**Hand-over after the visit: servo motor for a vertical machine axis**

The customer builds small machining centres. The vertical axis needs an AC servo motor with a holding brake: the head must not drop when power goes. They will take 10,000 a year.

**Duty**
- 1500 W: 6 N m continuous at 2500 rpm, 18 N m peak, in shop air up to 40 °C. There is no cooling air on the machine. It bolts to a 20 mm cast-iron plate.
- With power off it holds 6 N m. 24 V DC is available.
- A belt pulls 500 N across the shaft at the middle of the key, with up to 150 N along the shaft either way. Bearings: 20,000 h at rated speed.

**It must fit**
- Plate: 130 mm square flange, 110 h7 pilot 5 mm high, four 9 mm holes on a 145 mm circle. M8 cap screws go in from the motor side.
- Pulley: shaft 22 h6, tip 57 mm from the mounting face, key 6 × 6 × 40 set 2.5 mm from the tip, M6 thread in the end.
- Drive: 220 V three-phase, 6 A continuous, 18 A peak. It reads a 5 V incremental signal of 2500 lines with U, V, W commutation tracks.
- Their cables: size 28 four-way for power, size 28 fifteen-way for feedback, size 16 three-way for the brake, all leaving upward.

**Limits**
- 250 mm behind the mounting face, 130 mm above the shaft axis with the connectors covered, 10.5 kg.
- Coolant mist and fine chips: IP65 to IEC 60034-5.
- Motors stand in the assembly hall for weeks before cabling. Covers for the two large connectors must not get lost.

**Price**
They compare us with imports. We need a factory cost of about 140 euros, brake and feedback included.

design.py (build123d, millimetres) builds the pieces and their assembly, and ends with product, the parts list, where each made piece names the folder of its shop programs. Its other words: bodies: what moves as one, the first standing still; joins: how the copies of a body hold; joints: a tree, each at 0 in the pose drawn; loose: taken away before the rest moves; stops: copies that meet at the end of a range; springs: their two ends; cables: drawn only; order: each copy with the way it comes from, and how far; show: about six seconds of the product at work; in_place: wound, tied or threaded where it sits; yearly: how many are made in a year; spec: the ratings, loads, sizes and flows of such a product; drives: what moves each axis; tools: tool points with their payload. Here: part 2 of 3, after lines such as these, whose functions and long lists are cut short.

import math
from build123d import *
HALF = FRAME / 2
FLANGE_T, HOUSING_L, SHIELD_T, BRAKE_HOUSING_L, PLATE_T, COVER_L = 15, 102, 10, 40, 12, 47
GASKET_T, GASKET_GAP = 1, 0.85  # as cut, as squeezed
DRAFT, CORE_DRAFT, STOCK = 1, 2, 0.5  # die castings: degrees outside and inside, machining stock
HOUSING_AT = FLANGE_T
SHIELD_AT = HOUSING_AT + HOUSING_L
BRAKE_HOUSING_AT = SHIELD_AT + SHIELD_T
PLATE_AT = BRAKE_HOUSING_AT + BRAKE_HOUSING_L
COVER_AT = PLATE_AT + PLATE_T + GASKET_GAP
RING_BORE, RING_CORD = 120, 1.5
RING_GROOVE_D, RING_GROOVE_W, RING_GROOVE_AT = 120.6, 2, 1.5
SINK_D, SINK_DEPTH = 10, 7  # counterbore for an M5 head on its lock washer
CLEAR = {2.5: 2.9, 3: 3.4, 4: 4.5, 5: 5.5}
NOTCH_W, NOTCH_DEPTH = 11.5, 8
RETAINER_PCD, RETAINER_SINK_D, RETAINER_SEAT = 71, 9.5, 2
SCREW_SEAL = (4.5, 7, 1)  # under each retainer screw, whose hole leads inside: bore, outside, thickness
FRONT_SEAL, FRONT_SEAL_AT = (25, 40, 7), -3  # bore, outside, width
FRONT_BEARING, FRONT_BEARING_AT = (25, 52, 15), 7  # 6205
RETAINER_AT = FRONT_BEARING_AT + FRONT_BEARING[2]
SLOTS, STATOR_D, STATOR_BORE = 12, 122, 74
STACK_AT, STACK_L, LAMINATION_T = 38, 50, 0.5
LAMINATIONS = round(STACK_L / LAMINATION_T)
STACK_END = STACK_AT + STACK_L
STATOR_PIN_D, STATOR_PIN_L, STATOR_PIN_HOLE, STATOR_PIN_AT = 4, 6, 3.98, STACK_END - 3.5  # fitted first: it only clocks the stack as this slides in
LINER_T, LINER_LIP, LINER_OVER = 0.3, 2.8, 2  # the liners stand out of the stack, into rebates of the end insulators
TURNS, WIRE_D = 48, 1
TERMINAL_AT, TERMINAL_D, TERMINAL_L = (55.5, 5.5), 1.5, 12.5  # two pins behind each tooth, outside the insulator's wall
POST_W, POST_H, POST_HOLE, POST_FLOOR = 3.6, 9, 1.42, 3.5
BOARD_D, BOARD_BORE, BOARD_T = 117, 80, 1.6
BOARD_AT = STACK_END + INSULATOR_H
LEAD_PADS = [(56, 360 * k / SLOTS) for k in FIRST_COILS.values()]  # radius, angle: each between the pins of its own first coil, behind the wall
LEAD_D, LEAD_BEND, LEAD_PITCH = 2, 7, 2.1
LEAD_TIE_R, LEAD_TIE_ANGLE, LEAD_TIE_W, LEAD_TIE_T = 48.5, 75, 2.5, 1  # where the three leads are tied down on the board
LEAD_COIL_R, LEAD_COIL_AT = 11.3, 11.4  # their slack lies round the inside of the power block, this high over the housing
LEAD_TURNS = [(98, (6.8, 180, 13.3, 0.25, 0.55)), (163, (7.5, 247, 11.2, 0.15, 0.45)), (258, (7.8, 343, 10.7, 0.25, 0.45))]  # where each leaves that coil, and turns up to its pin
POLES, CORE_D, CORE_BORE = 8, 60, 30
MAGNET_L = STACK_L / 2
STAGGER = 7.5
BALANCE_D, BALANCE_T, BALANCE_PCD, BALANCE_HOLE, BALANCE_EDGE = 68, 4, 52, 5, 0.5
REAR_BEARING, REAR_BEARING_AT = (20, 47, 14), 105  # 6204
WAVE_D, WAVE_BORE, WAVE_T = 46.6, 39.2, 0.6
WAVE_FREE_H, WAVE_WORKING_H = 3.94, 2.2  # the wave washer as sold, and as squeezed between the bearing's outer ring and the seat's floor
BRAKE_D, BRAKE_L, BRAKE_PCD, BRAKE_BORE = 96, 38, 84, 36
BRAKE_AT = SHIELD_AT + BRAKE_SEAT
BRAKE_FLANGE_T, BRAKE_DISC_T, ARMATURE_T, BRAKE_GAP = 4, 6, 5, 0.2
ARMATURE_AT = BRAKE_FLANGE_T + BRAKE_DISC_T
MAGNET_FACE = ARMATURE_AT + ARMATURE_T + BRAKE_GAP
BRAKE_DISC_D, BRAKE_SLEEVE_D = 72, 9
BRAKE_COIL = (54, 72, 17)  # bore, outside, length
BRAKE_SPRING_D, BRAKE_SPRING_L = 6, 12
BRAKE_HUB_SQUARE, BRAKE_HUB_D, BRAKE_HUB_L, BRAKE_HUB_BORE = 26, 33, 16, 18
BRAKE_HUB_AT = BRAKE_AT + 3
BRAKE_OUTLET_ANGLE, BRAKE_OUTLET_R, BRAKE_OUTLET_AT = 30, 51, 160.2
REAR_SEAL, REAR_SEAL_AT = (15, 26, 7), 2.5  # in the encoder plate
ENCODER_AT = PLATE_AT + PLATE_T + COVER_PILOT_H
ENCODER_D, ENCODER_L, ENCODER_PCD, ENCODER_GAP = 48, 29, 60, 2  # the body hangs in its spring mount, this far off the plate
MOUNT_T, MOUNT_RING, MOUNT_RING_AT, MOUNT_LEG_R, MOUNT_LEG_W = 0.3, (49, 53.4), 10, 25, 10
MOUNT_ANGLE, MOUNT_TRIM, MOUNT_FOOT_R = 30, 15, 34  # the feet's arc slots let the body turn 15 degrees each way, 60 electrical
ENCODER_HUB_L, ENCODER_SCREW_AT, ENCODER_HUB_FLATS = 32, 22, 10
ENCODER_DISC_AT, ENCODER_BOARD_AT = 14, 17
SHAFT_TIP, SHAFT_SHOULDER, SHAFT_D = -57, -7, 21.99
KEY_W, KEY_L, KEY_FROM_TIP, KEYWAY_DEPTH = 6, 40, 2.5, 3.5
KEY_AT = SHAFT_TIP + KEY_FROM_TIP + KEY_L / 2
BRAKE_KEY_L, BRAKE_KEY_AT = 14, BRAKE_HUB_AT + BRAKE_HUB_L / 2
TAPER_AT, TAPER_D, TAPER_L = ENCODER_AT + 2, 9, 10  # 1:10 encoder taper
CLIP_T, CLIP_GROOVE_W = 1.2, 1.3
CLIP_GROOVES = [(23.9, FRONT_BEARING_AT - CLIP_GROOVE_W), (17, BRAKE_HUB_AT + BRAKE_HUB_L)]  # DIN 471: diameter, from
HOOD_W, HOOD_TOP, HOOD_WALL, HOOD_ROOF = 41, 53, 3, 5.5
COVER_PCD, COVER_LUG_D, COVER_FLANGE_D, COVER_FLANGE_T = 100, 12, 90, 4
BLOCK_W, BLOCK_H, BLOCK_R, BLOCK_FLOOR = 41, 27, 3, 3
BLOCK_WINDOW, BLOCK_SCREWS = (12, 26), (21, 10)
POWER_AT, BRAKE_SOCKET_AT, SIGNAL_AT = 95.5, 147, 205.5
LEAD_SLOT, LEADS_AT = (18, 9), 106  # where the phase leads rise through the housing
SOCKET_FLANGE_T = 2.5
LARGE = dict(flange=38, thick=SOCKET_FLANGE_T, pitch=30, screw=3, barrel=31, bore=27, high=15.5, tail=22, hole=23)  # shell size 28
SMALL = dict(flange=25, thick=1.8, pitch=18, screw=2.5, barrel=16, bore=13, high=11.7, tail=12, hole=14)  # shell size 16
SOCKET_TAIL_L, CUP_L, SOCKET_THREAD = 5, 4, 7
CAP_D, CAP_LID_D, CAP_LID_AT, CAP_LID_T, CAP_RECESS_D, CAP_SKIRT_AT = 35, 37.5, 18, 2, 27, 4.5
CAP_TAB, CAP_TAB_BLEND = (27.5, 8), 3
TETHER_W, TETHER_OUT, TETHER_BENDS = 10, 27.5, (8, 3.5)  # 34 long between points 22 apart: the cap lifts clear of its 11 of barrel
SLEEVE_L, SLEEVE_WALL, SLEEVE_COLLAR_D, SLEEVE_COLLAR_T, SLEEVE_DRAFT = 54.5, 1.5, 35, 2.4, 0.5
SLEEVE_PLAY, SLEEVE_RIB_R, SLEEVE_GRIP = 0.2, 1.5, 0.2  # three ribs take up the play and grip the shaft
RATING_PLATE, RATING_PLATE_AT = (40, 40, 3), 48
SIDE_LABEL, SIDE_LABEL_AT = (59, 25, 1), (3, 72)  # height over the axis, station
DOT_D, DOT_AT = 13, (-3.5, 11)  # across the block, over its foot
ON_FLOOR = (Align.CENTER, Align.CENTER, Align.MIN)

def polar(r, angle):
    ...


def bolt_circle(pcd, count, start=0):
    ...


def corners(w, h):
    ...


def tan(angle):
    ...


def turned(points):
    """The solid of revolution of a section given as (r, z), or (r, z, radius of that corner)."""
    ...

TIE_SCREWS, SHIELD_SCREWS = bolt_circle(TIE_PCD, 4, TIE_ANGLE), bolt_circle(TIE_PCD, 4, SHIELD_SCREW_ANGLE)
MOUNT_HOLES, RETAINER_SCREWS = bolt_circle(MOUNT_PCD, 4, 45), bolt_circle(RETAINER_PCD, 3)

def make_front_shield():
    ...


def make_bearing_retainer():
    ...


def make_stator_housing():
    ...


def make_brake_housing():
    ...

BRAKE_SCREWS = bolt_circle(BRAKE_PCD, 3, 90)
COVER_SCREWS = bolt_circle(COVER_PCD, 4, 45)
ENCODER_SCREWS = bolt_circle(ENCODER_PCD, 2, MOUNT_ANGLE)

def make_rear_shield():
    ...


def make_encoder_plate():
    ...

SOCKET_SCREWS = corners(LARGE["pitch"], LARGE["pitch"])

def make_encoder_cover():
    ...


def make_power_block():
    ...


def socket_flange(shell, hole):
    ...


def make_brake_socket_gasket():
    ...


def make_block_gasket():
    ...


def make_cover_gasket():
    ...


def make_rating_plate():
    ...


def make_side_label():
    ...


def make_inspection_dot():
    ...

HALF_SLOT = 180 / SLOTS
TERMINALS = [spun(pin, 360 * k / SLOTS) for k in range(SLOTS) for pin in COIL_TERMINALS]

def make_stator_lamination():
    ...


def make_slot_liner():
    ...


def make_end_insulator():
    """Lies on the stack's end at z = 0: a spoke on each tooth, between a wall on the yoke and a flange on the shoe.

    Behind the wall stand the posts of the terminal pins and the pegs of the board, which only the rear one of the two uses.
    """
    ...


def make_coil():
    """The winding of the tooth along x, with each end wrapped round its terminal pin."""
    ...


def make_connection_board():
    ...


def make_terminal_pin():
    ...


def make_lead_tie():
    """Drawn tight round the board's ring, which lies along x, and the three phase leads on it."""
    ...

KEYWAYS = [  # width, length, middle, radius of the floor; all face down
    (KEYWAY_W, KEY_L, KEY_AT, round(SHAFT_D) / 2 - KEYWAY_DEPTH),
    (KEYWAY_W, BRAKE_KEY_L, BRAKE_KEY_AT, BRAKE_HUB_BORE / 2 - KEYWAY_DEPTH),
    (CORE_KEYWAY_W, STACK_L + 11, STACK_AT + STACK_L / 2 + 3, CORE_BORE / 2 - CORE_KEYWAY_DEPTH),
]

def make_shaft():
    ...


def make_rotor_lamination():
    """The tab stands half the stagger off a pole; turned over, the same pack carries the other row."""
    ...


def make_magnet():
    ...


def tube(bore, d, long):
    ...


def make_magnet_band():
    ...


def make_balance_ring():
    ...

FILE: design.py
# ================================================================ caps and sleeve
SLEEVE_OPENING = (SHAFT_SHOULDER - SHAFT_TIP) * tan(SLEEVE_DRAFT)


def sleeve_section(wall):
    """Covers the shaft and its key, and opens toward the mouth by its draft."""
    grow = SLEEVE_OPENING + SLEEVE_PLAY + wall
    with BuildSketch() as section:
        Circle(SHAFT_D / 2 + grow)
        RectangleRounded(KEY_W + 2 * grow, KEYWAYS[0][3] + KEY_W + 0.5 + grow, 0.7 + wall / 2, align=(Align.CENTER, Align.MAX))
    return section.sketch


def sleeve_room():
    with BuildPart() as room:
        with BuildSketch():
            add(sleeve_section(0))
            with PolarLocations(SHAFT_D / 2 + SLEEVE_OPENING + SLEEVE_RIB_R - SLEEVE_GRIP, 3, 90):
                Circle(SLEEVE_RIB_R, mode=Mode.SUBTRACT)
        extrude(amount=SLEEVE_WALL - SLEEVE_L, taper=SLEEVE_DRAFT)
    return room.part


def make_shaft_sleeve():
    """The mouth lies on z = 0, the closed end toward -z."""
    with BuildPart() as sleeve:
        extrude(sleeve_section(SLEEVE_WALL), amount=-SLEEVE_L, taper=SLEEVE_DRAFT)
        fillet(sleeve.edges().group_by(Axis.Z)[0], 0.7)
        add(turned([(0, 0), (SLEEVE_COLLAR_D / 2, 0), (SLEEVE_COLLAR_D / 2 - 0.1, -SLEEVE_COLLAR_T, 0.6), (0, -SLEEVE_COLLAR_T)]))
        add(sleeve_room(), mode=Mode.SUBTRACT)
    return sleeve.part


CAP_BORE = LARGE["barrel"] - 0.7  # the rubber stretches over the barrel
CAP_H = CAP_LID_AT + CAP_LID_T
SQUEEZE = (GASKET_T + GASKET_GAP) / 2  # from the upper face of a joint down to the underside of its gasket
CAP_GASKET_AT = -SOCKET_FLANGE_T - SQUEEZE


def make_dust_cap():
    """Built upright on the socket's flange: cap, pull tab, and a tether that ends in the socket's gasket, which the four screws hold."""
    lid, seat, top = CAP_LID_AT, LARGE["high"], CAP_H - 0.2
    with BuildPart() as cap:
        with BuildSketch(Plane.XY.offset(lid)) as cover:
            Circle(CAP_LID_D / 2)
            Rectangle(*CAP_TAB, align=(Align.MAX, Align.CENTER))
            fillet(cover.vertices().filter_by(lambda v: v.X < 0 and abs(v.Y) > 1), CAP_TAB_BLEND)
        extrude(amount=CAP_LID_T)
        fillet(cap.edges().group_by(Axis.Z)[-1], 0.7)
        add(turned([(0, CAP_H), (CAP_RECESS_D / 2 + 0.3, CAP_H), (CAP_RECESS_D / 2, CAP_H - 0.5), (0, CAP_H - 0.5)]), mode=Mode.SUBTRACT)
        add(turned([(CAP_BORE / 2, CAP_SKIRT_AT), (CAP_D / 2, CAP_SKIRT_AT, 0.6), (CAP_D / 2, lid), (LARGE["bore"] / 2, lid), (LARGE["bore"] / 2, seat), (CAP_BORE / 2, seat)]))
        extrude(Pos(0, 0, CAP_GASKET_AT) * socket_flange(LARGE, CAP_BORE), amount=GASKET_T)
        with BuildSketch(Plane.XZ):
            for inset, mode in ((0, Mode.ADD), (GASKET_T, Mode.SUBTRACT)):
                with BuildSketch(mode=mode) as loop:
                    with Locations((CAP_D / 2 - 1, CAP_GASKET_AT + inset)):
                        Rectangle(TETHER_OUT - CAP_D / 2 + 1 - inset, top - CAP_GASKET_AT - 2 * inset, align=(Align.MIN, Align.MIN))
                    for end, radius in zip((-1, 0), TETHER_BENDS):
                        fillet(loop.vertices().sort_by_distance((2 * TETHER_OUT, (CAP_GASKET_AT, top)[end], 0))[0], radius - inset)
        extrude(amount=TETHER_W / 2, both=True)
    return cap.part


# ================================================================ bought: sockets, built upright on the flange's underside
POWER_PINS = bolt_circle(13, 4, 45)
SIGNAL_PINS = sorted(bolt_circle(17, 10) + bolt_circle(8, 5, 18))  # counted in rows across the insert, each wired to the same way of the encoder's plug
BRAKE_PINS = bolt_circle(6, 3)
CUP_END = -SOCKET_TAIL_L - CUP_L
PIN_COLLAR, PIN_COLLAR_L = 0.5, 2


def socket_shell(shell, pins, pin_d):
    top = shell["thick"] + shell["high"]
    with BuildPart() as socket:
        extrude(socket_flange(shell, shell["tail"] - 2), amount=shell["thick"])
        add(turned([(0, -SOCKET_TAIL_L), (shell["tail"] / 2, -SOCKET_TAIL_L), (shell["tail"] / 2, 1), (shell["barrel"] / 2, 1), (shell["barrel"] / 2, top - 0.6),
                    (shell["barrel"] / 2 - 0.6, top), (shell["bore"] / 2, top), (shell["bore"] / 2, 5), (0, 5)]))
        with Locations((0, shell["bore"] / 2, 5)):
            Box(2, 2, top - 6, align=ON_FLOOR)  # the key that clocks the plug
        with Locations(*pins):
            Hole(pin_d / 2)
            Cylinder(pin_d / 2 + PIN_COLLAR, PIN_COLLAR_L, align=ON_FLOOR, mode=Mode.SUBTRACT)
    return socket.part


def contact(d, tip):
    """A round-nosed pin with a solder cup, held in the socket's insert by its collar."""
    collar = [(d / 2, PIN_COLLAR_L), (d / 2 + PIN_COLLAR, PIN_COLLAR_L), (d / 2 + PIN_COLLAR, 0), (d / 2, 0)]
    return turned([(0, tip), (d / 2, tip, 0.4 * d), *collar, (d / 2, CUP_END), (0.36 * d, CUP_END), (0.36 * d, CUP_END + 3), (0, CUP_END + 3)])


def make_power_socket():
    return socket_shell(LARGE, POWER_PINS, 3)


def make_signal_socket():
    return socket_shell(LARGE, SIGNAL_PINS, 1.5)


def make_brake_socket():
    return socket_shell(SMALL, BRAKE_PINS, 2)


def make_power_pin():
    return contact(3, 17)


def make_signal_pin():
    return contact(1.5, 15)


def make_brake_pin():
    return contact(2, 12)


# ================================================================ bought: brake
BRAKE_SPRINGS = bolt_circle(BRAKE_PCD, 6)


def make_brake_body():
    with BuildPart() as body:
        add(tube(BRAKE_BORE, BRAKE_D, BRAKE_FLANGE_T))
        with Locations(*BRAKE_SCREWS):
            Cylinder(BRAKE_SLEEVE_D / 2, MAGNET_FACE, align=ON_FLOOR)
        inner, outer, deep = BRAKE_COIL[0] / 2, BRAKE_COIL[1] / 2, MAGNET_FACE + BRAKE_COIL[2] + 0.5
        add(turned([(BRAKE_BORE / 2, MAGNET_FACE), (inner, MAGNET_FACE), (inner, deep), (outer, deep), (outer, MAGNET_FACE), (BRAKE_D / 2, MAGNET_FACE),
                    (BRAKE_D / 2, BRAKE_L - 1), (BRAKE_D / 2 - 1, BRAKE_L), (BRAKE_BORE / 2, BRAKE_L)]))
        with Locations(Location((*polar(BRAKE_OUTLET_R - 1, BRAKE_OUTLET_ANGLE), BRAKE_OUTLET_AT - BRAKE_AT), BRAKE_OUTLET_ANGLE)):
            Box(6, 8, 7.6)  # lead outlet
        with Locations(*[(x, y, MAGNET_FACE) for x, y in BRAKE_SPRINGS]):
            Cylinder(BRAKE_SPRING_D / 2 + 0.2, BRAKE_SPRING_L - BRAKE_GAP, align=ON_FLOOR, mode=Mode.SUBTRACT)
        with Locations(*BRAKE_SCREWS):
            Hole(CLEAR[5] / 2)
    return body.part


def make_brake_coil():
    return tube(*BRAKE_COIL)


def make_brake_spring():
    return tube(BRAKE_SPRING_D - 2, BRAKE_SPRING_D, BRAKE_SPRING_L)


def make_brake_armature():
    with BuildPart() as armature:
        add(tube(BRAKE_BORE, BRAKE_D - 1, ARMATURE_T))
        with PolarLocations(BRAKE_PCD / 2 + 4, 3, 90):  # it slides on the three sleeves
            with Locations((-4, 0)):
                Hole(BRAKE_SLEEVE_D / 2 + 0.1)
    return armature.part


def hub_square(play):
    with BuildSketch() as square:
        Rectangle(BRAKE_HUB_SQUARE + play, BRAKE_HUB_SQUARE + play, rotation=45)
        Circle((BRAKE_HUB_D + play) / 2, mode=Mode.INTERSECT)
    return square.sketch


def make_brake_disc():
    with BuildPart() as disc:
        Cylinder(BRAKE_DISC_D / 2, BRAKE_DISC_T, align=ON_FLOOR)
        extrude(hub_square(0.06), amount=BRAKE_DISC_T, mode=Mode.SUBTRACT)
    return disc.part


def make_brake_hub():
    with BuildPart() as hub:
        extrude(hub_square(0), amount=BRAKE_HUB_L)
        Hole(BRAKE_HUB_BORE / 2)
        Box(KEY_W, BRAKE_HUB_BORE / 2 + 2.8, BRAKE_HUB_L, align=(Align.CENTER, Align.MAX, Align.MIN), mode=Mode.SUBTRACT)
    return hub.part


# ================================================================ bought: encoder
ENCODER_PLUG = (20, 3.6, 7)  # wide, thick, long
PLUG_SEAT = ENCODER_L - 4
ENCODER_HEADER = (22, 5.6)
ENCODER_PLUG_AT = 14  # over the axis, on the encoder's back


def make_encoder_body():
    with BuildPart() as body:
        add(turned([(7.03, ENCODER_GAP), (ENCODER_D / 2, ENCODER_GAP), (ENCODER_D / 2, 5), (ENCODER_D / 2 - 1.2, 5), (ENCODER_D / 2 - 1.2, 12), (7.03, 12)]))
        with PolarLocations(20.5, 3, 90):
            with Locations((0, 0, 12)):
                Cylinder(1.5, ENCODER_BOARD_AT - 12, align=ON_FLOOR)  # posts of the board
    return body.part


def make_encoder_mount():
    """A spring ring on two feet, with two legs across them that carry the body: stiff in torsion, soft along and across the shaft.

    The body floats 1.7 over the plate, for 0.1 of thermal growth and 0.5 of tolerance.
    """
    tab = ENCODER_GAP - MOUNT_T
    with BuildPart() as mount:
        with Locations((0, 0, MOUNT_RING_AT)):
            add(tube(*MOUNT_RING, MOUNT_T))
        for angle, foot in ((MOUNT_ANGLE, 0), (MOUNT_ANGLE + 90, tab)):
            with Locations((0, 0, foot)), PolarLocations(MOUNT_LEG_R, 2, angle):
                Box(MOUNT_T, MOUNT_LEG_W, MOUNT_RING_AT - foot, align=(Align.MIN, Align.CENTER, Align.MIN))
        with Locations((0, 0, tab)), PolarLocations(MOUNT_LEG_R, 2, MOUNT_ANGLE + 90):
            Box(6, MOUNT_LEG_W, MOUNT_T, align=(Align.MAX, Align.CENTER, Align.MIN))  # riveted under the body
        with BuildSketch() as feet:
            with PolarLocations(MOUNT_LEG_R, 2, MOUNT_ANGLE):
                RectangleRounded(MOUNT_FOOT_R - MOUNT_LEG_R, MOUNT_LEG_W + 2, 0.5, align=(Align.MIN, Align.CENTER))
            Circle(MOUNT_FOOT_R, mode=Mode.INTERSECT)
            for wide, mode in ((2 * MOUNT_FOOT_R - ENCODER_PCD, Mode.ADD), (CLEAR[3], Mode.SUBTRACT)):
                for angle in (MOUNT_ANGLE, MOUNT_ANGLE + 180):
                    with BuildLine(mode=Mode.PRIVATE) as track:
                        CenterArc((0, 0), ENCODER_PCD / 2, angle - MOUNT_TRIM, 2 * MOUNT_TRIM)
                    SlotArc(track.edge(), wide, mode=mode)
        extrude(feet.sketch, amount=MOUNT_T, dir=(0, 0, 1))
    return mount.part


def make_encoder_hub():
    """Its flats stand out of the cap: a spanner turns it to the index and holds it against the screw. An M5 in its bore jacks it off the taper."""
    seat, tip, sink = TAPER_AT - ENCODER_AT, TAPER_D / 2 - (TAPER_L + 1) / 20, 3.8
    with BuildPart() as hub:
        add(turned([(TAPER_D / 2, seat), (7, seat), (7, ENCODER_DISC_AT - 1.5), (10, ENCODER_DISC_AT - 1.5), (10, ENCODER_DISC_AT), (6, ENCODER_DISC_AT),
                    (6, ENCODER_HUB_L), (sink, ENCODER_HUB_L), (sink, ENCODER_SCREW_AT), (5 / 2, ENCODER_SCREW_AT), (5 / 2, seat + TAPER_L + 1), (tip, seat + TAPER_L + 1)]))
        with Locations((0, 0, ENCODER_L)), PolarLocations(ENCODER_HUB_FLATS / 2, 2):
            Box(2, ENCODER_HUB_FLATS, ENCODER_HUB_L, align=(Align.MIN, Align.CENTER, Align.MIN), mode=Mode.SUBTRACT)
    return hub.part


def make_encoder_disc():
    return tube(12, 36, 1)


def make_encoder_board():
    with BuildPart() as board:
        add(tube(14, ENCODER_D - 3, 1.6))
        with Locations((0, 15, -1)):
            Box(8, 5, 1, align=ON_FLOOR)
        with Locations((-14, 0, 1.6), (14, 0, 1.6)):
            Box(4, 10, 1.6, align=ON_FLOOR)  # line drivers
        with Locations((0, ENCODER_PLUG_AT, 1.6)):
            Box(*ENCODER_HEADER, ENCODER_L - ENCODER_BOARD_AT - 1.6, align=ON_FLOOR)
        with Locations((0, ENCODER_PLUG_AT, PLUG_SEAT - ENCODER_BOARD_AT)):
            add(make_encoder_plug(tight=0.04), mode=Mode.SUBTRACT)  # the header's keyed mouth
    return board.part


def make_encoder_cap():
    r = ENCODER_D / 2
    with BuildPart() as cap:
        add(turned([(r - 1.2, 5), (r, 5), (r, ENCODER_L, 1.5), (6.5, ENCODER_L), (6.5, ENCODER_L - 1.2), (r - 1.2, ENCODER_L - 1.2)]))
        with Locations((0, ENCODER_PLUG_AT, ENCODER_L)):
            Box(ENCODER_HEADER[0] + 0.2, ENCODER_HEADER[1] + 0.2, 4, mode=Mode.SUBTRACT)
    return cap.part


def make_encoder_plug(tight=0):
    wide, thick, long = ENCODER_PLUG
    with BuildPart() as plug:
        Box(wide - tight, thick - tight, long, align=ON_FLOOR)
        chamfer(plug.edges().filter_by(Axis.Z).group_by(Axis.Y)[0], 1)
    return plug.part


# ================================================================ bought: standard parts
def cap_screw(d, long):
    """ISO 4762."""
    head, key = {3: (5.5, 2.5), 4: (7, 3), 5: (8.5, 4)}[d]
    with BuildPart() as screw:
        add(turned([(0, -long), (0.38 * d, -long), (d / 2, 0.12 * d - long), (d / 2, 0), (head / 2, 0), (head / 2, 0.9 * d), (head / 2 - 0.09 * d, d), (0, d)]))
        with BuildSketch(Plane.XY.offset(d)):
            RegularPolygon(key / 2, 6, major_radius=False)
        extrude(amount=-0.55 * d, mode=Mode.SUBTRACT)
    return screw.part


def pan_screw(d, long):
    """ISO 7045."""
    head, high = {2.5: (5, 2.1), 3: (5.6, 2.4)}[d]
    with BuildPart() as screw:
        add(turned([(0, -long), (0.38 * d, -long), (d / 2, 0.12 * d - long), (d / 2, 0), (head / 2, 0), (head / 2, high, 0.55 * high), (0, high)]))
        with BuildSketch(Plane.XY.offset(high)):
            Rectangle(d, 0.25 * d)
            Rectangle(0.25 * d, d)
        extrude(amount=-0.55 * high, mode=Mode.SUBTRACT)
    return screw.part


LOCK_WASHER = {2.5: (2.6, 5.1, 0.6), 3: (3.1, 5.6, 1), 4: (4.1, 7, 1.2), 5: (5.1, 8.8, 1.6)}  # bore, outside, thickness
WASHER_T = {d: sizes[2] for d, sizes in LOCK_WASHER.items()}


def lock_washer(d):
    bore, outside, thick = LOCK_WASHER[d]
    with BuildPart() as washer:
        add(tube(bore, outside, thick))
        with Locations(Location((outside / 2, 0, thick / 2), (30, 0, 0))):
            Box(outside / 2, 0.25, 4 * thick, mode=Mode.SUBTRACT)
    return washer.part


def make_screw_seal():
    return tube(*SCREW_SEAL)


def make_stator_pin():
    """ISO 2338."""
    with BuildPart() as pin:
        Cylinder(STATOR_PIN_D / 2, STATOR_PIN_L, align=ON_FLOOR)
        chamfer(pin.edges().filter_by(GeomType.CIRCLE), 0.4)
    return pin.part


BALL_D = 7.94


def bearing_inner(bore, outside, wide):
    r, land = bore / 2, bore / 2 + 4.3
    with BuildPart() as ring:
        add(turned([(r, 0, 0.8), (land, 0), (land, wide), (r, wide, 0.8)]))
        with Locations((0, 0, wide / 2)):
            Torus((bore + outside) / 4, BALL_D / 2 + 0.02, mode=Mode.SUBTRACT)  # raceway
    return ring.part


def bearing_outer(bore, outside, wide):
    r, land, lip = outside / 2, outside / 2 - 3.5, bore / 2 + 4.33
    with BuildPart() as ring:
        add(turned([(land, 0), (r, 0, 0.8), (r, wide, 0.8), (land, wide), (land, wide - 0.5), (lip, wide - 0.5), (lip, 0.5), (land, 0.5)]))
        with Locations((0, 0, wide / 2)):
            Torus((bore + outside) / 4, BALL_D / 2)
    return ring.part


def shaft_seal(bore, outside, wide, dust_lip):
    """The air side lies on z = 0."""
    r, h = bore / 2, (outside - bore) / 2
    case = [(0.93, 0), (1, 0.1), (1, 0.9), (0.93, 1), (0.76, 1), (0.72, 0.95), (0.72, 0.28)]
    lip = [(0.3, 0.28), (0.25, 0.42), (0.3, 0.56), (0.4, 0.62), (0.4, 0.72), (0.3, 0.76), (0.36, 0.88), (0.23, 0.95), (0, 0.72), (0.205, 0.28)]
    groove = [(0.56, 0), (0.62, 0.08), (0.76, 0.08), (0.82, 0)]
    front = [(0.22, 0.19), (0, 0.1), (0, 0.04), (0.22, 0), *groove] if dust_lip else [(0.22, 0)]
    return turned([(r + a * h, b * wide) for a, b in case] + [(r + a * wide, b * wide) for a, b in lip + front])


def make_o_ring():
    with BuildPart() as ring:
        Torus((RING_BORE + RING_CORD) / 2, RING_CORD / 2)
    return ring.part


def circlip(groove, lug, back, gap):
    """DIN 471, sprung into its groove."""
    inner, across = groove / 2, gap / 2 + 2
    with BuildPart() as ring:
        with BuildSketch():
            with Locations((0, 0.2 * back)):
                Circle(inner + 0.8 * back)
            with Locations((-across, -0.6 * inner), (across, -0.6 * inner)):
                Rectangle(4, inner + lug, align=(Align.CENTER, Align.MAX))
            Circle(inner + lug, mode=Mode.INTERSECT)
            Circle(inner, mode=Mode.SUBTRACT)
            Rectangle(gap, inner + 2 * lug, align=(Align.CENTER, Align.MAX), mode=Mode.SUBTRACT)
            down = math.sqrt((inner + lug - 2) ** 2 - across**2)
            with Locations((-across, -down), (across, -down)):
                Circle(1, mode=Mode.SUBTRACT)
        extrude(amount=CLIP_T)
    return ring.part


def parallel_key(long):
    """DIN 6885 A."""
    with BuildPart() as key:
        with BuildSketch():
            SlotOverall(long, KEY_W)
        extrude(amount=KEY_W)
        chamfer(key.edges().group_by(Axis.Z)[0] + key.edges().group_by(Axis.Z)[-1], 0.3)
    return key.part


def make_wave_washer():
    """Three waves, squeezed to their working height."""
    wave = (WAVE_WORKING_H - WAVE_T) / 2
    inner, outer = (Edge.make_spline([(*polar(d / 2, a), wave + wave * math.cos(math.radians(3 * a))) for a in range(0, 360, 10)], periodic=True)
                    for d in (WAVE_BORE, WAVE_D))
    with BuildPart() as washer:
        extrude(Face.make_surface_from_curves(inner, outer), amount=WAVE_T, dir=(0, 0, 1))
    return washer.part


TAG_T, TAG_BEND, TAG_EYE = 0.3, 4.5, 6


def make_earth_tag():
    with BuildPart() as tag:
        Cylinder(2.75, TAG_T, align=ON_FLOOR)
        Box(TAG_BEND + 0.1, 3, TAG_T, align=(Align.MIN, Align.CENTER, Align.MIN))
        with BuildSketch(Plane(origin=(TAG_BEND + 0.1, 0, 0), x_dir=(1, 0, 1), z_dir=(-1, 0, 1))):
            Rectangle(TAG_EYE, 3, align=(Align.MIN, Align.CENTER))
            with Locations((TAG_EYE, 0)):
                Circle(1.5)
                Circle(0.7, mode=Mode.SUBTRACT)
        extrude(amount=TAG_T)
        Cylinder(1.6, 1, mode=Mode.SUBTRACT)
    return tag.part


# ================================================================ places
MOTOR = Plane(origin=(0, 0, HALF), x_dir=(-1, 0, 0), z_dir=(0, 1, 0)).location
BLOCK_FOOT = HALF + GASKET_GAP
POWER_SEAT = BLOCK_FOOT + BLOCK_H + GASKET_GAP
BRAKE_SOCKET_SEAT = HALF + GASKET_GAP
SIGNAL_SEAT = HOOD_TOP + GASKET_GAP
LARGE_SOCKETS = [(POWER_AT, POWER_SEAT), (SIGNAL_AT, SIGNAL_SEAT)]


def at(station, x=0, y=0, turn=0):
    """On the shaft's axis, z to the rear."""
    return MOTOR * Location((x, y, station), turn)


def reverse(station, x=0, y=0):
    """The same, z to the front."""
    return at(station, x, y) * Rot(0, 180, 0)


def upright(station, height, x=0, y=0):
    """Standing on top of the motor, z up and y to the front."""
    return at(station - y, x, height) * Rot(-90, 0, 0)


if __name__ == "__main__":
    stator_lamination, rotor_lamination, magnet, coil, liner = make_stator_lamination(), make_rotor_lamination(), make_magnet(), make_coil(), make_slot_liner()
    insulator, balance_ring, o_ring, dust_cap = make_end_insulator(), make_balance_ring(), make_o_ring(), make_dust_cap()
    power_pin, signal_pin, brake_pin, brake_spring = make_power_pin(), make_signal_pin(), make_brake_pin(), make_brake_spring()
    washer_m5, washer_m4, washer_m3, washer_m25 = lock_washer(5), lock_washer(4), lock_washer(3), lock_washer(2.5)
    terminal_pin, screw_seal = make_terminal_pin(), make_screw_seal()
    front_screw, retainer_screw, shield_screw, tie_screw = cap_screw(5, 20), cap_screw(4, 25), cap_screw(5, 16), cap_screw(5, 65)
    brake_screw, cover_screw, block_screw = cap_screw(5, 50), cap_screw(4, 12), cap_screw(3, 10)
    socket_screw, brake_socket_screw, mount_screw = pan_screw(3, 10), pan_screw(2.5, 6), pan_screw(3, 6)
    ring = RING_GROOVE_AT + RING_GROOVE_W / 2
    assembly = Compound(children=[
        at(0) * make_front_shield(),  # Front shield-1
        at(HOUSING_AT) * make_stator_housing(),  # Stator housing-1
        at(SHIELD_AT) * make_rear_shield(),  # Rear shield-1
        at(BRAKE_HOUSING_AT) * make_brake_housing(),  # Brake housing-1
        at(PLATE_AT) * make_encoder_plate(),  # Encoder plate-1
        at(COVER_AT) * make_encoder_cover(),  # Encoder cover-1
        at(COVER_AT - SQUEEZE) * make_cover_gasket(),  # Cover gasket-1
        *[at(z) * o_ring for z in (HOUSING_AT + ring, SHIELD_AT - ring, BRAKE_HOUSING_AT + ring, PLATE_AT - ring)],  # O-ring
        *[reverse(NOTCH_DEPTH, x, y) * washer_m5 for x, y in TIE_SCREWS],  # Front washer
        *[reverse(NOTCH_DEPTH - WASHER_T[5], x, y) * front_screw for x, y in TIE_SCREWS],  # Front screw
        *[at(BRAKE_HOUSING_AT - SINK_DEPTH, x, y) * washer_m5 for x, y in SHIELD_SCREWS],  # Shield washer
        *[at(BRAKE_HOUSING_AT - SINK_DEPTH + WASHER_T[5], x, y) * shield_screw for x, y in SHIELD_SCREWS],  # Shield screw
        *[at(PLATE_AT + PLATE_T - SINK_DEPTH, x, y) * washer_m5 for x, y in TIE_SCREWS],  # Tie washer
        *[at(PLATE_AT + PLATE_T - SINK_DEPTH + WASHER_T[5], x, y) * tie_screw for x, y in TIE_SCREWS],  # Tie screw
        *[at(COVER_AT + COVER_FLANGE_T, x, y) * washer_m4 for x, y in COVER_SCREWS],  # Cover washer
        *[at(COVER_AT + COVER_FLANGE_T + WASHER_T[4], x, y) * cover_screw for x, y in COVER_SCREWS],  # Cover screw

        *[at(STACK_AT + k * LAMINATION_T) * stator_lamination for k in range(LAMINATIONS)],  # Stator lamination
        upright(STATOR_PIN_AT, HALF - STATOR_PIN_L) * make_stator_pin(),  # Stator pin-1
        *[at(STACK_AT - LINER_OVER, turn=HALF_SLOT + 360 * k / SLOTS) * liner for k in range(SLOTS)],  # Slot liner
        reverse(STACK_AT) * insulator,  # End insulator-1
        at(STACK_END) * insulator,  # End insulator-2
        *[at(STACK_AT, turn=360 * k / SLOTS) * coil for k in range(SLOTS)],  # Coil
        *[at(STACK_END + POST_FLOOR, x, y) * terminal_pin for x, y in TERMINALS],  # Terminal pin
        at(BOARD_AT) * make_connection_board(),  # Connection board-1
        at(BOARD_AT, turn=LEAD_TIE_ANGLE) * make_lead_tie(),  # Lead tie-1

        at(0) * make_shaft(),  # Shaft-1
        *[at(z) * balance_ring for z in (STACK_AT - BALANCE_T, STACK_END)],  # Balance ring

        *[reverse(STACK_AT + (k + 1) * LAMINATION_T) * rotor_lamination for k in range(LAMINATIONS // 2)],  # Rotor lamination
        *[at(STACK_AT + k * LAMINATION_T) * rotor_lamination for k in range(LAMINATIONS // 2, LAMINATIONS)],  # Rotor lamination
        *[at(STACK_AT + row * MAGNET_L, turn=360 * k / POLES + STAGGER * (row - 0.5)) * magnet for row in (0, 1) for k in range(POLES)],  # Magnet
        at(STACK_AT) * make_magnet_band(),  # Magnet band-1
        at(KEY_AT, 0, -KEYWAYS[0][3]) * Rot(90, 0, 90) * parallel_key(KEY_L),  # Output key-1
        at(SHAFT_SHOULDER) * make_shaft_sleeve(),  # Shaft sleeve-1

        at(FRONT_SEAL_AT) * shaft_seal(*FRONT_SEAL, True),  # Shaft seal-1
        at(FRONT_BEARING_AT) * bearing_inner(*FRONT_BEARING),  # Front bearing inner-1
        at(FRONT_BEARING_AT) * bearing_outer(*FRONT_BEARING),  # Front bearing outer-1
        at(FRONT_BEARING_AT - CLIP_T) * circlip(CLIP_GROOVES[0][0], 4.4, 3, 4.2),  # Front circlip-1
        at(RETAINER_AT) * make_bearing_retainer(),  # Bearing retainer-1
        *[reverse(RETAINER_SEAT, x, y) * screw_seal for x, y in RETAINER_SCREWS],  # Screw seal
        *[reverse(RETAINER_SEAT - SCREW_SEAL[2], x, y) * retainer_screw for x, y in RETAINER_SCREWS],  # Retainer screw
        at(REAR_BEARING_AT) * bearing_inner(*REAR_BEARING),  # Rear bearing inner-1
        at(REAR_BEARING_AT) * bearing_outer(*REAR_BEARING),  # Rear bearing outer-1
        at(REAR_BEARING_AT + REAR_BEARING[2]) * make_wave_washer(),  # Wave washer-1
        reverse(PLATE_AT + REAR_SEAL_AT + REAR_SEAL[2]) * shaft_seal(*REAR_SEAL, False),  # Dust seal-1

        at(BRAKE_AT) * make_brake_body(),  # Brake body-1
        at(BRAKE_AT + MAGNET_FACE + 0.5) * make_brake_coil(),  # Brake coil-1
        at(BRAKE_AT + ARMATURE_AT) * make_brake_armature(),  # Brake armature-1
        *[at(BRAKE_AT + ARMATURE_AT + ARMATURE_T, x, y) * brake_spring for x, y in BRAKE_SPRINGS],  # Brake spring
        at(BRAKE_AT + BRAKE_FLANGE_T) * make_brake_disc(),  # Brake disc-1
        at(BRAKE_HUB_AT) * make_brake_hub(),  # Brake hub-1
        at(BRAKE_KEY_AT, 0, -KEYWAYS[1][3]) * Rot(90, 0, 90) * parallel_key(BRAKE_KEY_L),  # Brake key-1
        at(CLIP_GROOVES[1][1], turn=180) * circlip(CLIP_GROOVES[1][0], 3.9, 2.4, 3.6),  # Brake circlip-1
        *[at(BRAKE_AT + BRAKE_L, x, y) * washer_m5 for x, y in BRAKE_SCREWS],  # Brake washer
        *[at(BRAKE_AT + BRAKE_L + WASHER_T[5], x, y) * brake_screw for x, y in BRAKE_SCREWS],  # Brake screw

        at(ENCODER_AT) * make_encoder_body(),  # Encoder body-1
        at(ENCODER_AT) * make_encoder_mount(),  # Encoder mount-1
        at(ENCODER_AT) * make_encoder_hub(),  # Encoder hub-1
        at(ENCODER_AT + ENCODER_DISC_AT) * make_encoder_disc(),  # Encoder disc-1
        at(ENCODER_AT + ENCODER_BOARD_AT) * make_encoder_board(),  # Encoder board-1
        at(ENCODER_AT) * make_encoder_cap(),  # Encoder cap-1
        at(ENCODER_AT + PLUG_SEAT, 0, ENCODER_PLUG_AT) * make_encoder_plug(),  # Encoder plug-1
        at(ENCODER_AT + ENCODER_SCREW_AT) * washer_m4,  # Encoder washer-1
        at(ENCODER_AT + ENCODER_SCREW_AT + WASHER_T[4]) * cap_screw(4, 20),  # Encoder screw-1
        *[at(ENCODER_AT + MOUNT_T, x, y) * washer_m3 for x, y in ENCODER_SCREWS],  # Mount washer
        *[at(ENCODER_AT + MOUNT_T + WASHER_T[3], x, y) * mount_screw for x, y in ENCODER_SCREWS],  # Mount screw

        upright(POWER_AT, BLOCK_FOOT - SQUEEZE) * make_block_gasket(),  # Block gasket-1
        upright(POWER_AT, BLOCK_FOOT) * make_power_block(),  # Power block-1
        *[upright(POWER_AT, BLOCK_FOOT + BLOCK_FLOOR, x, y) * washer_m3 for x, y in corners(*BLOCK_SCREWS)],  # Block washer
        *[upright(POWER_AT, BLOCK_FOOT + BLOCK_FLOOR + WASHER_T[3], x, y) * block_screw for x, y in corners(*BLOCK_SCREWS)],  # Block screw
        upright(POWER_AT, HALF) * Rot(0, 0, 90) * make_earth_tag(),  # Earth tag-1
        upright(POWER_AT, HALF + TAG_T) * washer_m3,  # Earth washer-1
        upright(POWER_AT, HALF + TAG_T + WASHER_T[3]) * pan_screw(3, 5),  # Earth screw-1
        upright(POWER_AT, POWER_SEAT) * make_power_socket(),  # Power socket-1
        *[upright(POWER_AT, POWER_SEAT, x, y) * power_pin for x, y in POWER_PINS],  # Power pin
        upright(SIGNAL_AT, SIGNAL_SEAT) * make_signal_socket(),  # Signal socket-1
        *[upright(SIGNAL_AT, SIGNAL_SEAT, x, y) * signal_pin for x, y in SIGNAL_PINS],  # Signal pin
        *[upright(z, seat + SOCKET_FLANGE_T, x, y) * washer_m3 for z, seat in LARGE_SOCKETS for x, y in SOCKET_SCREWS],  # Lock washer
        *[upright(z, seat + SOCKET_FLANGE_T + WASHER_T[3], x, y) * socket_screw for z, seat in LARGE_SOCKETS for x, y in SOCKET_SCREWS],  # Socket screw
        *[upright(z, seat + SOCKET_FLANGE_T) * dust_cap for z, seat in LARGE_SOCKETS],  # Dust cap
        upright(BRAKE_SOCKET_AT, BRAKE_SOCKET_SEAT - SQUEEZE) * make_brake_socket_gasket(),  # Brake socket gasket-1
        upright(BRAKE_SOCKET_AT, BRAKE_SOCKET_SEAT) * make_brake_socket(),  # Brake socket-1
        *[upright(BRAKE_SOCKET_AT, BRAKE_SOCKET_SEAT, x, y) * brake_pin for x, y in BRAKE_PINS],  # Brake pin
        *[upright(BRAKE_SOCKET_AT, BRAKE_SOCKET_SEAT + SMALL["thick"], x, y) * washer_m25 for x, y in corners(SMALL["pitch"], SMALL["pitch"])],  # Small washer
        *[upright(BRAKE_SOCKET_AT, BRAKE_SOCKET_SEAT + SMALL["thick"] + WASHER_T[2.5], x, y) * brake_socket_screw for x, y in corners(SMALL["pitch"], SMALL["pitch"])],  # Small screw

        upright(RATING_PLATE_AT, HALF) * make_rating_plate(),  # Rating plate-1
        at(SIDE_LABEL_AT[1], -HALF, SIDE_LABEL_AT[0]) * Rot(0, -90, 0) * make_side_label(),  # Side label-1
        upright(POWER_AT, BLOCK_FOOT + DOT_AT[1], DOT_AT[0], BLOCK_W / 2 - (BLOCK_H + STOCK - DOT_AT[1]) * tan(DRAFT)) * Rot(-90 - DRAFT, 0, 0) * make_inspection_dot(),  # Inspection dot-1
    ])


# ================================================================ product
def place(x, y, station):
    """A point of the motor's own frame in the product's."""
    return [round(-x, 3), round(station, 3), round(HALF + y, 3)]


def way(x, y, z):
    return [round(-x, 3), round(z, 3), round(y, 3)]


def copies(name, count, first=1):
    return [f"{name}-{k}" for k in range(first, count + 1)]


def made(folder, material, finish, **more):
    return {"folder": folder, "material": material, "finish": finish, **more}


def bought(name, material, finish, grams, **more):
    return {"bought": name, "material": material, "finish": finish, "grams": grams, **more}


def put(names, source, travel):
    return {"put": [names] if isinstance(names, str) else names, "from": source, "travel": travel}


def pack(sheets):
    """Stacked in the die."""
    return [{"put": sheets[:1]}, *[put(sheet, REAR, 5) for sheet in sheets[1:]]]


def lead(d, colour, *points):
    return {"d": d, "finish": colour, "through": [["frame", place(*point), way(*heading)] for point, heading in points]}


FRONT, REAR, UP, DOWN = [0, -1, 0], [0, 1, 0], [0, 0, 1], [0, 0, -1]
BLACK = "black paint"
BRAKE = "spring-applied servo brake 8 N m, 24 V, 0.9 A, bore 18, 96 x 38"
ENCODER = "optical incremental encoder 2500 lines with U V W tracks, 5 V, 0.2 A, 48 mm, taper bore 9, slotted spring mount"
POWER_SOCKET = "circular flange receptacle size 28, 4 pins, 500 V, 25 A, earth pin bonded to the shell"
SIGNAL_SOCKET = "circular flange receptacle size 28, 15 pins, 250 V, 5 A"
BRAKE_SOCKET = "circular flange receptacle size 16, 3 pins, 250 V, 10 A"
SPRING_WASHER = "spring lock washer M{}, DIN 7980, square section, {} x {} x {}"
STATOR_SHEETS, ROTOR_SHEETS = copies("Stator lamination", LAMINATIONS), copies("Rotor lamination", LAMINATIONS)
ROTOR_PACKS = [ROTOR_SHEETS[:LAMINATIONS // 2], ROTOR_SHEETS[LAMINATIONS // 2:]]
TERMINAL_PINS = copies("Terminal pin", len(TERMINALS))
MAGNETS, COILS, LINERS = copies("Magnet", 2 * POLES), copies("Coil", SLOTS), copies("Slot liner", SLOTS)
BRAKE_PARTS = ["Brake body-1", "Brake coil-1", "Brake armature-1", "Brake disc-1", *copies("Brake spring", len(BRAKE_SPRINGS))]
ENCODER_PARTS = ["Encoder body-1", "Encoder mount-1", "Encoder hub-1", "Encoder disc-1", "Encoder board-1", "Encoder cap-1"]


def cup(socket_at, seat, pin):
    """The end of a lead that rises into a pin's solder cup."""
    return (pin[0], seat + CUP_END, socket_at - pin[1]), (0, 1, 0)


def on_board(r, angle, high, slope=0):
    """A lead that runs round the connection board."""
    return (*polar(r, angle), BOARD_AT + BOARD_T + high), (*polar(1, angle + 90), slope)


def in_block(r, angle, high, slope=0, inward=0):
    """A lead that runs round the inside of the power block; the angle counts from the rear."""
    back, across = polar(1, angle)
    return (r * across, HALF + high, POWER_AT + r * back), (back - inward * across, slope, -across - inward * back)


def phase_lead(k, pin, colour):
    """Arches from its pad down under the tie, rises through the gasket's slot, and coils in the block, so that the socket can be lifted 30 for soldering."""
    (r, start), side = LEAD_PADS[k], (k - 1) * LEAD_PITCH
    start, lane = (start + 180) % 360 - 180, LEAD_TIE_R + side
    pad = ((*polar(r, start), BOARD_AT + BOARD_T), (0, 0, 1))
    arch = [on_board(r - 1, start + 8, LEAD_BEND), *[on_board(lane, angle, LEAD_D / 2) for angle in range(round(start) + 36, LEAD_TIE_ANGLE - 20, 30)]]
    rise = [((side, HALF - 5, LEADS_AT), (-0.1, 1, 0)), ((side, HALF + 1.5, LEADS_AT), (0, 1, 0))]
    leave, turn_in = LEAD_TURNS[k]
    coil = [*[in_block(LEAD_COIL_R, angle, LEAD_COIL_AT - side) for angle in (*range(58, leave - 20, 45), leave)], in_block(*turn_in)]
    return lead(LEAD_D, colour, pad, *arch, on_board(lane, LEAD_TIE_ANGLE, LEAD_D / 2), *rise, *coil, cup(POWER_AT, POWER_SEAT, pin))


def earth_lead(pin, colour):
    """From its tag, once round the inside of the phase leads."""
    reach = TAG_EYE * math.sqrt(0.5)
    turn = [in_block(7, 270, 6.4, 0.1), in_block(7, 350, 7.5, 0.1), in_block(6.8, 85, 11.4, 0.45, 0.2)]
    return lead(LEAD_D, colour, in_block(TAG_BEND + reach, 180, reach + TAG_T, 0.2), *turn, cup(POWER_AT, POWER_SEAT, pin))


def brake_lead(pin, colour):
    """From the brake's outlet over its body, and back in a hairpin that lets the socket be lifted."""
    r, out, back = BRAKE_OUTLET_R, BRAKE_OUTLET_AT + 0.7 * pin[1], BRAKE_SOCKET_AT - pin[1]
    bend = (out - back) / 2
    over = [((*polar(r, a), out), (*polar(1, a + 90), 0)) for a in (BRAKE_OUTLET_ANGLE + 4.5, 70, 105)]
    hairpin = [((*polar(r, 105 + math.degrees(bend / r)), back + bend), (0, 0, -1)), ((*polar(r, 105), back), (*polar(1, 15), 0))]
    return lead(1.4, colour, *over, *hairpin, ((pin[0] - 5.5, r, back), (1, 0, 0)), cup(BRAKE_SOCKET_AT, BRAKE_SOCKET_SEAT, pin))


def signal_lead(k, pin, colour):
    """Out of the plug, up behind the encoder and folded over it, so that the cover can be drawn off and the plug reached."""
    x, back, r = 1.25 * (k - 7), ENCODER_AT + PLUG_SEAT + ENCODER_PLUG[2], 4
    over, fold = ENCODER_D / 2 + 4, ENCODER_AT + 8
    return lead(0.9, colour, ((x, ENCODER_PLUG_AT, back), (0, 0, 1)), ((x, ENCODER_PLUG_AT + r, back + r), (0, 1, 0)), ((x, over - r, back + r), (0, 1, 0)),
                ((x, over, back), (0, 0, -1)), ((x, over, fold), (0, 0, -1)), ((x, over + r, fold - r), (0, 1, 0)), ((x, over + 2 * r, fold), (0, 0, 1)),
                cup(SIGNAL_AT, SIGNAL_SEAT, pin))


WIRE_COLOURS = ["grey", "red", "black", "blue", "green", "yellow", "blue", "green", "yellow", "brown", "grey", "white", "brown", "grey", "white"]

product = {
    "name": "AC servo motor 1.5 kW, 130 frame, with holding brake",
    "yearly": 10000,
    "pieces": {
        # painted all over and then turned: its face is bright, while its rim stays as black as its pockets
        "Front shield": made("front_shield", "aluminium A380", "aluminium", inside=BLACK),
        "Stator housing": made("stator_housing", "aluminium 6063-T6", BLACK),
        "Rear shield": made("rear_shield", "aluminium A380", BLACK),
        "Brake housing": made("brake_housing", "aluminium 6063-T6", BLACK),
        "Encoder plate": made("encoder_plate", "aluminium A380", BLACK),
        "Encoder cover": made("encoder_cover", "aluminium A380", BLACK),
        "Power block": made("power_block", "aluminium A380", BLACK),
        "Bearing retainer": made("bearing_retainer", "structural steel S355", "zinc steel"),
        "Shaft": made("shaft", "steel C45", "bright steel"),
        "Stator lamination": made("stator_lamination", "electrical steel M400-50A", "grey steel"),
        # it has a strip of its own, where a two-piece die would blank it from the stator's bore
        "Rotor lamination": made("rotor_lamination", "electrical steel M400-50A", "grey steel"),
        "Balance ring": made("balance_ring", "aluminium 6061-T6", "aluminium"),
        "End insulator": made("end_insulator", "PBT-GF30 V0", "#e8dfc4 plastic"),
        "Slot liner": made("slot_liner", "PET", "white plastic"),
        "Connection board": made("connection_board", "FR4", "green"),
        "Cover gasket": made("cover_gasket", "rubber NBR", "black rubber"),
        "Block gasket": made("block_gasket", "rubber NBR", "black rubber"),
        "Brake socket gasket": made("brake_socket_gasket", "rubber NBR", "black rubber"),
        "Dust cap": made("dust_cap", "rubber NBR", "black rubber"),
        "Shaft sleeve": made("shaft_sleeve", "LDPE", "#d4a514 plastic", flexible=True),
        "Rating plate": made("rating_plate", "PET", "#c4cad6 plastic"),
        "Side label": made("side_label", "PET", "white plastic"),
        "Inspection dot": made("inspection_dot", "PET", "#c9c9bd plastic"),
        # only the wire and the tape are bought: the maker winds coils and band in place
        "Coil": bought(f"enamelled copper wire {WIRE_D} mm, class F, 220 V, 6 A, {TURNS} turns wound on the tooth", "copper", "copper", 51),
        "Terminal pin": bought(f"terminal pin {TERMINAL_D} x {TERMINAL_L}, tinned brass, knurled foot, 20 A", "brass", "tinned", 0.18),
        "Lead tie": bought("cable tie 2.5 x 100, heat-stabilised nylon PA46, 150 C, 80 N", "PA6", "white plastic", 0.2, flexible=True),
        "Magnet": bought("NdFeB arc magnet N38SH, 21.2 x 5.6 x 25, nickel plated", "NdFeB", "nickel", 18.7),
        "Magnet band": bought("glass-fibre banding tape in epoxy, wound 0.4 thick", "glass fibre", "#c9c08a plastic", 8),
        "Front bearing inner": {"bought": "BEARING 6205"},
        "Front bearing outer": {"bought": "BEARING 6205"},
        "Rear bearing inner": {"bought": "BEARING 6204"},
        "Rear bearing outer": {"bought": "BEARING 6204"},
        "Shaft seal": bought("rotary shaft seal 25 x 40 x 7, type AS, nbr", "rubber", "black rubber", 11.8),
        "Dust seal": bought("rotary shaft seal 15 x 26 x 7, type A, nbr", "rubber", "black rubber", 5.5),
        "O-ring": {"bought": f"ORING {RING_BORE}x{RING_CORD}"},
        "Wave washer": bought(f"wave spring washer for bearing 6204, 46.6 x 39.2 x 0.6, 90 N at working height {WAVE_WORKING_H}, free height {WAVE_FREE_H}",
                              "spring steel", "bright steel", 2.3, flexible=True),
        "Front circlip": bought("shaft circlip DIN 471 25 x 1.2, groove 23.9 x 1.3", "spring steel", "blackened spring steel", 1.8, flexible=True),
        "Brake circlip": bought("shaft circlip DIN 471 18 x 1.2, groove 17 x 1.3", "spring steel", "blackened spring steel", 1.1, flexible=True),
        "Output key": bought("parallel key DIN6885 A 6 x 6 x 40, steel C45", "steel C45", "bright steel", 10.9),
        "Brake key": bought("parallel key DIN6885 A 6 x 6 x 14, steel C45", "steel C45", "bright steel", 3.6),
        "Brake body": bought(BRAKE, "mild steel S235", "zinc steel", 1040),
        "Brake coil": bought(BRAKE, "copper", "copper", 170),
        "Brake armature": bought(BRAKE, "mild steel S235", "grey steel", 230),
        "Brake spring": bought(BRAKE, "spring steel", "bright steel", 1),
        "Brake disc": bought(BRAKE, "friction lining", "#5a4632 plastic", 42),
        "Brake hub": bought(BRAKE, "steel C45", "blackened steel", 49),
        "Encoder body": bought(ENCODER, "aluminium", "aluminium", 44),
        "Encoder mount": bought(ENCODER, "stainless spring steel 301", "stainless steel", 2.8, flexible=True),
        "Encoder hub": bought(ENCODER, "stainless steel", "stainless steel", 21),
        "Encoder disc": bought(ENCODER, "glass", "clear", 2.3),
        "Encoder board": bought(ENCODER, "FR4", "green plastic", 8),
        "Encoder cap": bought(ENCODER, "PBT-GF30", "black plastic", 9),
        "Encoder plug": bought("keyed crimp plug, 15 ways at 1.25 mm, 1 A", "PA6", "white plastic", 0.6),
        "Power socket": bought(POWER_SOCKET, "aluminium", BLACK, 26),
        "Power pin": bought(POWER_SOCKET, "brass", "silver", 1.4),
        "Signal socket": bought(SIGNAL_SOCKET, "aluminium", BLACK, 26),
        "Signal pin": bought(SIGNAL_SOCKET, "brass", "silver", 0.3),
        "Brake socket": bought(BRAKE_SOCKET, "aluminium", BLACK, 8),
        "Brake pin": bought(BRAKE_SOCKET, "brass", "silver", 0.5),
        "Earth tag": bought("solder tag M3, tail bent up 45 deg", "brass, tinned", "tinned", 0.1),
        "Stator pin": {"bought": f"ISO2338 {STATOR_PIN_D}x{STATOR_PIN_L}"},
        "Screw seal": bought("bonded seal M4, 4.5 x 7 x 1, nitrile lip in a steel ring", "zinc steel", "blackened steel", 0.15),
        **{f"{name} washer": bought(SPRING_WASHER.format(d, *LOCK_WASHER[d]), "zinc steel", "zinc steel", grams) for d, grams, names in (
            (5, 0.42, ("Front", "Shield", "Tie", "Brake")), (4, 0.2, ("Cover", "Encoder")), (3, 0.1, ("Lock", "Earth", "Block", "Mount"))) for name in names},
        "Small washer": bought("spring lock washer M2.5, DIN 127 B, 2.6 x 5.1 x 0.6", "zinc steel", "zinc steel", 0.07),
        **{name: {"bought": size, "finish": "nickel"} for name, size in {
            "Front screw": "ISO4762 M5x20", "Retainer screw": "ISO4762 M4x25", "Shield screw": "ISO4762 M5x16", "Tie screw": "ISO4762 M5x65",
            "Brake screw": "ISO4762 M5x50", "Cover screw": "ISO4762 M4x12", "Encoder screw": "ISO4762 M4x20", "Block screw": "ISO4762 M3x10",
            "Socket screw": "ISO7045 M3x10", "Small screw": "ISO7045 M2.5x6", "Mount screw": "ISO7045 M3x6", "Earth screw": "ISO7045 M3x5"}.items()},
    },
    "bodies": {
        "frame": ["Stator housing-1"],
        "rotor": ["Shaft-1", *ROTOR_SHEETS, *MAGNETS, "Magnet band-1", *copies("Balance ring", 2), "Output key-1", "Front bearing inner-1", "Front circlip-1",
                  "Rear bearing inner-1", "Brake key-1", "Brake hub-1", "Brake disc-1", "Brake circlip-1", "Encoder hub-1", "Encoder disc-1",
                  "Encoder washer-1", "Encoder screw-1"],
        "armature": ["Brake armature-1"],
        "sleeve": ["Shaft sleeve-1"],
    },
    "joins": [
        *[[sheet, "Stator housing-1", "press"] for sheet in STATOR_SHEETS],  # shrunk in
        ["Stator pin-1", "Stator housing-1", "press"],
        *[[a, b, "press"] for sheets in (STATOR_SHEETS, *ROTOR_PACKS) for a, b in zip(sheets, sheets[1:])],  # interlocked
        ["End insulator-1", STATOR_SHEETS[0], "glue"], ["End insulator-2", STATOR_SHEETS[-1], "glue"],  # impregnating varnish
        *[[coil, insulator, "glue"] for coil in COILS for insulator in copies("End insulator", 2)],
        *[[pin, "End insulator-2", "press"] for pin in TERMINAL_PINS],
        *[[pin, piece, "solder"] for k, pin in enumerate(TERMINAL_PINS) for piece in (COILS[k // 2], "Connection board-1")],
        ["Connection board-1", "End insulator-2", "glue"],  # on its wall and pegs, by the same varnish
        ["Lead tie-1", "Connection board-1", "tie"],
        *[[piece, "Shaft-1", "press"] for piece in (*ROTOR_SHEETS, *copies("Balance ring", 2), "Front bearing inner-1", "Rear bearing inner-1", "Output key-1", "Brake key-1")],
        *[[magnet, ROTOR_SHEETS[LAMINATIONS // 4 + k // POLES * LAMINATIONS // 2], "glue"] for k, magnet in enumerate(MAGNETS)],
        *[[magnet, "Magnet band-1", "glue"] for magnet in MAGNETS],
        ["Shaft seal-1", "Front shield-1", "press"], ["Dust seal-1", "Encoder plate-1", "press"],
        ["Encoder plug-1", "Encoder board-1", "press"],  # held by its contacts and the header's friction lock
        ["Dust cap-1", "Power socket-1", "press"], ["Dust cap-2", "Signal socket-1", "press"],
        ["Rating plate-1", "Stator housing-1", "glue"], ["Side label-1", "Stator housing-1", "glue"], ["Inspection dot-1", "Power block-1", "glue"],
        # the three retainer screws, which sit on seals in place of lock washers, are set with thread locker
    ],
    "joints": [
        {"name": "shaft", "type": "hinge", "on": "frame", "moves": "rotor", "at": place(0, 0, 0), "axis": FRONT},
        # no axis of the controller's: the brake's own coil draws the armature back against its springs
        {"name": "brake", "type": "slide", "on": "frame", "moves": "armature", "at": place(0, 0, BRAKE_AT + ARMATURE_AT), "axis": REAR, "range": [0, BRAKE_GAP]},
        {"name": "sleeve", "type": "slide", "on": "rotor", "moves": "sleeve", "at": place(0, 0, SHAFT_SHOULDER), "axis": FRONT, "range": [0, 60], "loose": True},
    ],
    "stops": [{"joint": "brake", "at": 0, "between": ["Brake armature-1", "Brake disc-1"]},
              {"joint": "brake", "at": BRAKE_GAP, "between": ["Brake armature-1", "Brake body-1"]}],
    "springs": [{"copy": f"Brake spring-{k}", "from": ["armature", place(x, y, BRAKE_AT + ARMATURE_AT + ARMATURE_T)],
                 "to": ["frame", place(x, y, BRAKE_AT + ARMATURE_AT + ARMATURE_T + BRAKE_SPRING_L)]} for k, (x, y) in enumerate(BRAKE_SPRINGS, 1)],
    # 192 turns a phase give 1.1 N m an ampere cold and 1.0 hot: 6 A rated, 18 A peak; 182 V at 2500 rpm and rated load, 217 V at 3000
    "drives": [{"joint": "shaft", "by": ["Coil-1", "Magnet-1"], "rated": 6, "peak": 18, "speed": 2500 * 6, "brake": True}],
    "tools": [{"on": "Shaft-1", "at": place(0, 0, KEY_AT), "payload_kg": 50}],  # a motor has no payload: this is its permitted radial load of 500 N
    # Supply rails, all from the servo drive in its cabinet, which has the fuses and the overload trip, and whose stop button cuts the first two:
    #   220 V three-phase, 6 A, 18 A peak: power socket pins 2, 3, 4 by three 1 mm2 leads to the connection board and the twelve coils in star;
    #     pin 1 to the socket's shell, and by the earth lead to its tag on the stator housing; the power block is screwed metal to metal
    #     on that housing; the seats of the tag and of the block's two pads are masked from the paint
    #   24 V DC, 0.9 A, through the drive's brake relay: brake socket pins 1 and 2 to the brake coil, pin 3 to the brake's body
    #   5 V DC, 0.2 A: signal socket pins 2 and 3 to the encoder; pins 4 to 15 carry the pairs A, B, Z, U, V, W back, pin 1 is the shield
    "cables": [
        *[phase_lead(k, POWER_PINS[k + 1], colour) for k, colour in enumerate(("red plastic", "blue plastic", "black plastic"))],
        earth_lead(POWER_PINS[0], "#8fb31e plastic"),
        *[brake_lead(pin, colour) for pin, colour in zip(BRAKE_PINS, ("red plastic", "black plastic", "#8fb31e plastic"))],
        *[signal_lead(k, pin, f"{colour} plastic") for k, (pin, colour) in enumerate(zip(SIGNAL_PINS, WIRE_COLOURS))],
    ],
    "order": [
        {"group": "stator", "steps": [
            *pack(STATOR_SHEETS),
            put(LINERS, REAR, 60),
            put("End insulator-1", FRONT, 15), put("End insulator-2", REAR, 15), put(TERMINAL_PINS, REAR, 15),
            {"put": COILS, "in_place": "wound"},
            put("Connection board-1", REAR, 15),
            {"put": ["Lead tie-1"], "in_place": "tied"}]},
        {"group": "front pack", "steps": pack(ROTOR_PACKS[0])},
        {"group": "rear pack", "steps": pack(ROTOR_PACKS[1])},
        {"group": "rotor", "steps": [
            {"put": ["Shaft-1"]},
            put("Balance ring-1", REAR, 165),
            put("@front pack", REAR, 160), put(MAGNETS[:POLES], REAR, 160),
            put("@rear pack", REAR, 135), put(MAGNETS[POLES:], REAR, 135),
            put("Balance ring-2", REAR, 110),
            {"put": ["Magnet band-1"], "in_place": "wound"},
            put("Bearing retainer-1", FRONT, 90),
            put(["Front bearing inner-1", "Front bearing outer-1"], FRONT, 85),
            put("Front circlip-1", FRONT, 70),
            put(["Rear bearing inner-1", "Rear bearing outer-1"], REAR, 95),
            put("Front shield-1", FRONT, 85),
            put(copies("Screw seal", 3), FRONT, 15), put(copies("Retainer screw", 3), FRONT, 35),
            put("O-ring-1", REAR, 180)]},
        {"put": ["Stator housing-1"]},
        put("Stator pin-1", UP, 15),
        put("@stator", REAR, 100),
        put("@rotor", FRONT, 185),
        put(copies("Front washer", 4), FRONT, 15), put(copies("Front screw", 4), FRONT, 30),
        {"group": "rear shield", "steps": [{"put": ["Rear shield-1"]}, put("O-ring-2", FRONT, 15), put("O-ring-3", REAR, 10), put("Wave washer-1", FRONT, 20)]},
        put("@rear shield", REAR, 95),
        put(copies("Shield washer", 4), REAR, 20), put(copies("Shield screw", 4), REAR, 30),
        put("Brake key-1", DOWN, 15),
        put([*BRAKE_PARTS, "Brake hub-1"], REAR, 75),
        put("Brake circlip-1", REAR, 55),
        put(copies("Brake washer", 3), REAR, 10), put(copies("Brake screw", 3), REAR, 55),
        put("Brake housing-1", REAR, 70),
        {"group": "encoder plate", "steps": [{"put": ["Encoder plate-1"]}, put("Dust seal-1", FRONT, 20), put("O-ring-4", FRONT, 10)]},
        put("@encoder plate", REAR, 40),
        put(copies("Tie washer", 4), REAR, 15), put(copies("Tie screw", 4), REAR, 70),
        # with the rotor locked by direct current, the hub is turned to the index and screwed home; the body is then trimmed in its slots and clamped
        put(ENCODER_PARTS, REAR, 20),
        put("Encoder washer-1", REAR, 15), put("Encoder screw-1", REAR, 35),
        put(copies("Mount washer", len(ENCODER_SCREWS)), REAR, 35), put(copies("Mount screw", len(ENCODER_SCREWS)), REAR, 40),
        # each dust cap goes on by its gasket, and is folded back on its tether until its socket is screwed down
        {"group": "cover", "steps": [
            {"put": ["Encoder cover-1"]},
            put("Dust cap-2", UP, 10), put(["Signal socket-1", *copies("Signal pin", len(SIGNAL_PINS))], UP, 20),
            put(copies("Lock washer", 8, 5), UP, 25), put(copies("Socket screw", 8, 5), UP, 35)]},
        put("Cover gasket-1", REAR, 45), put("Encoder plug-1", REAR, 10), put("@cover", REAR, 45),
        put(copies("Cover washer", 4), REAR, 50), put(copies("Cover screw", 4), REAR, 60),
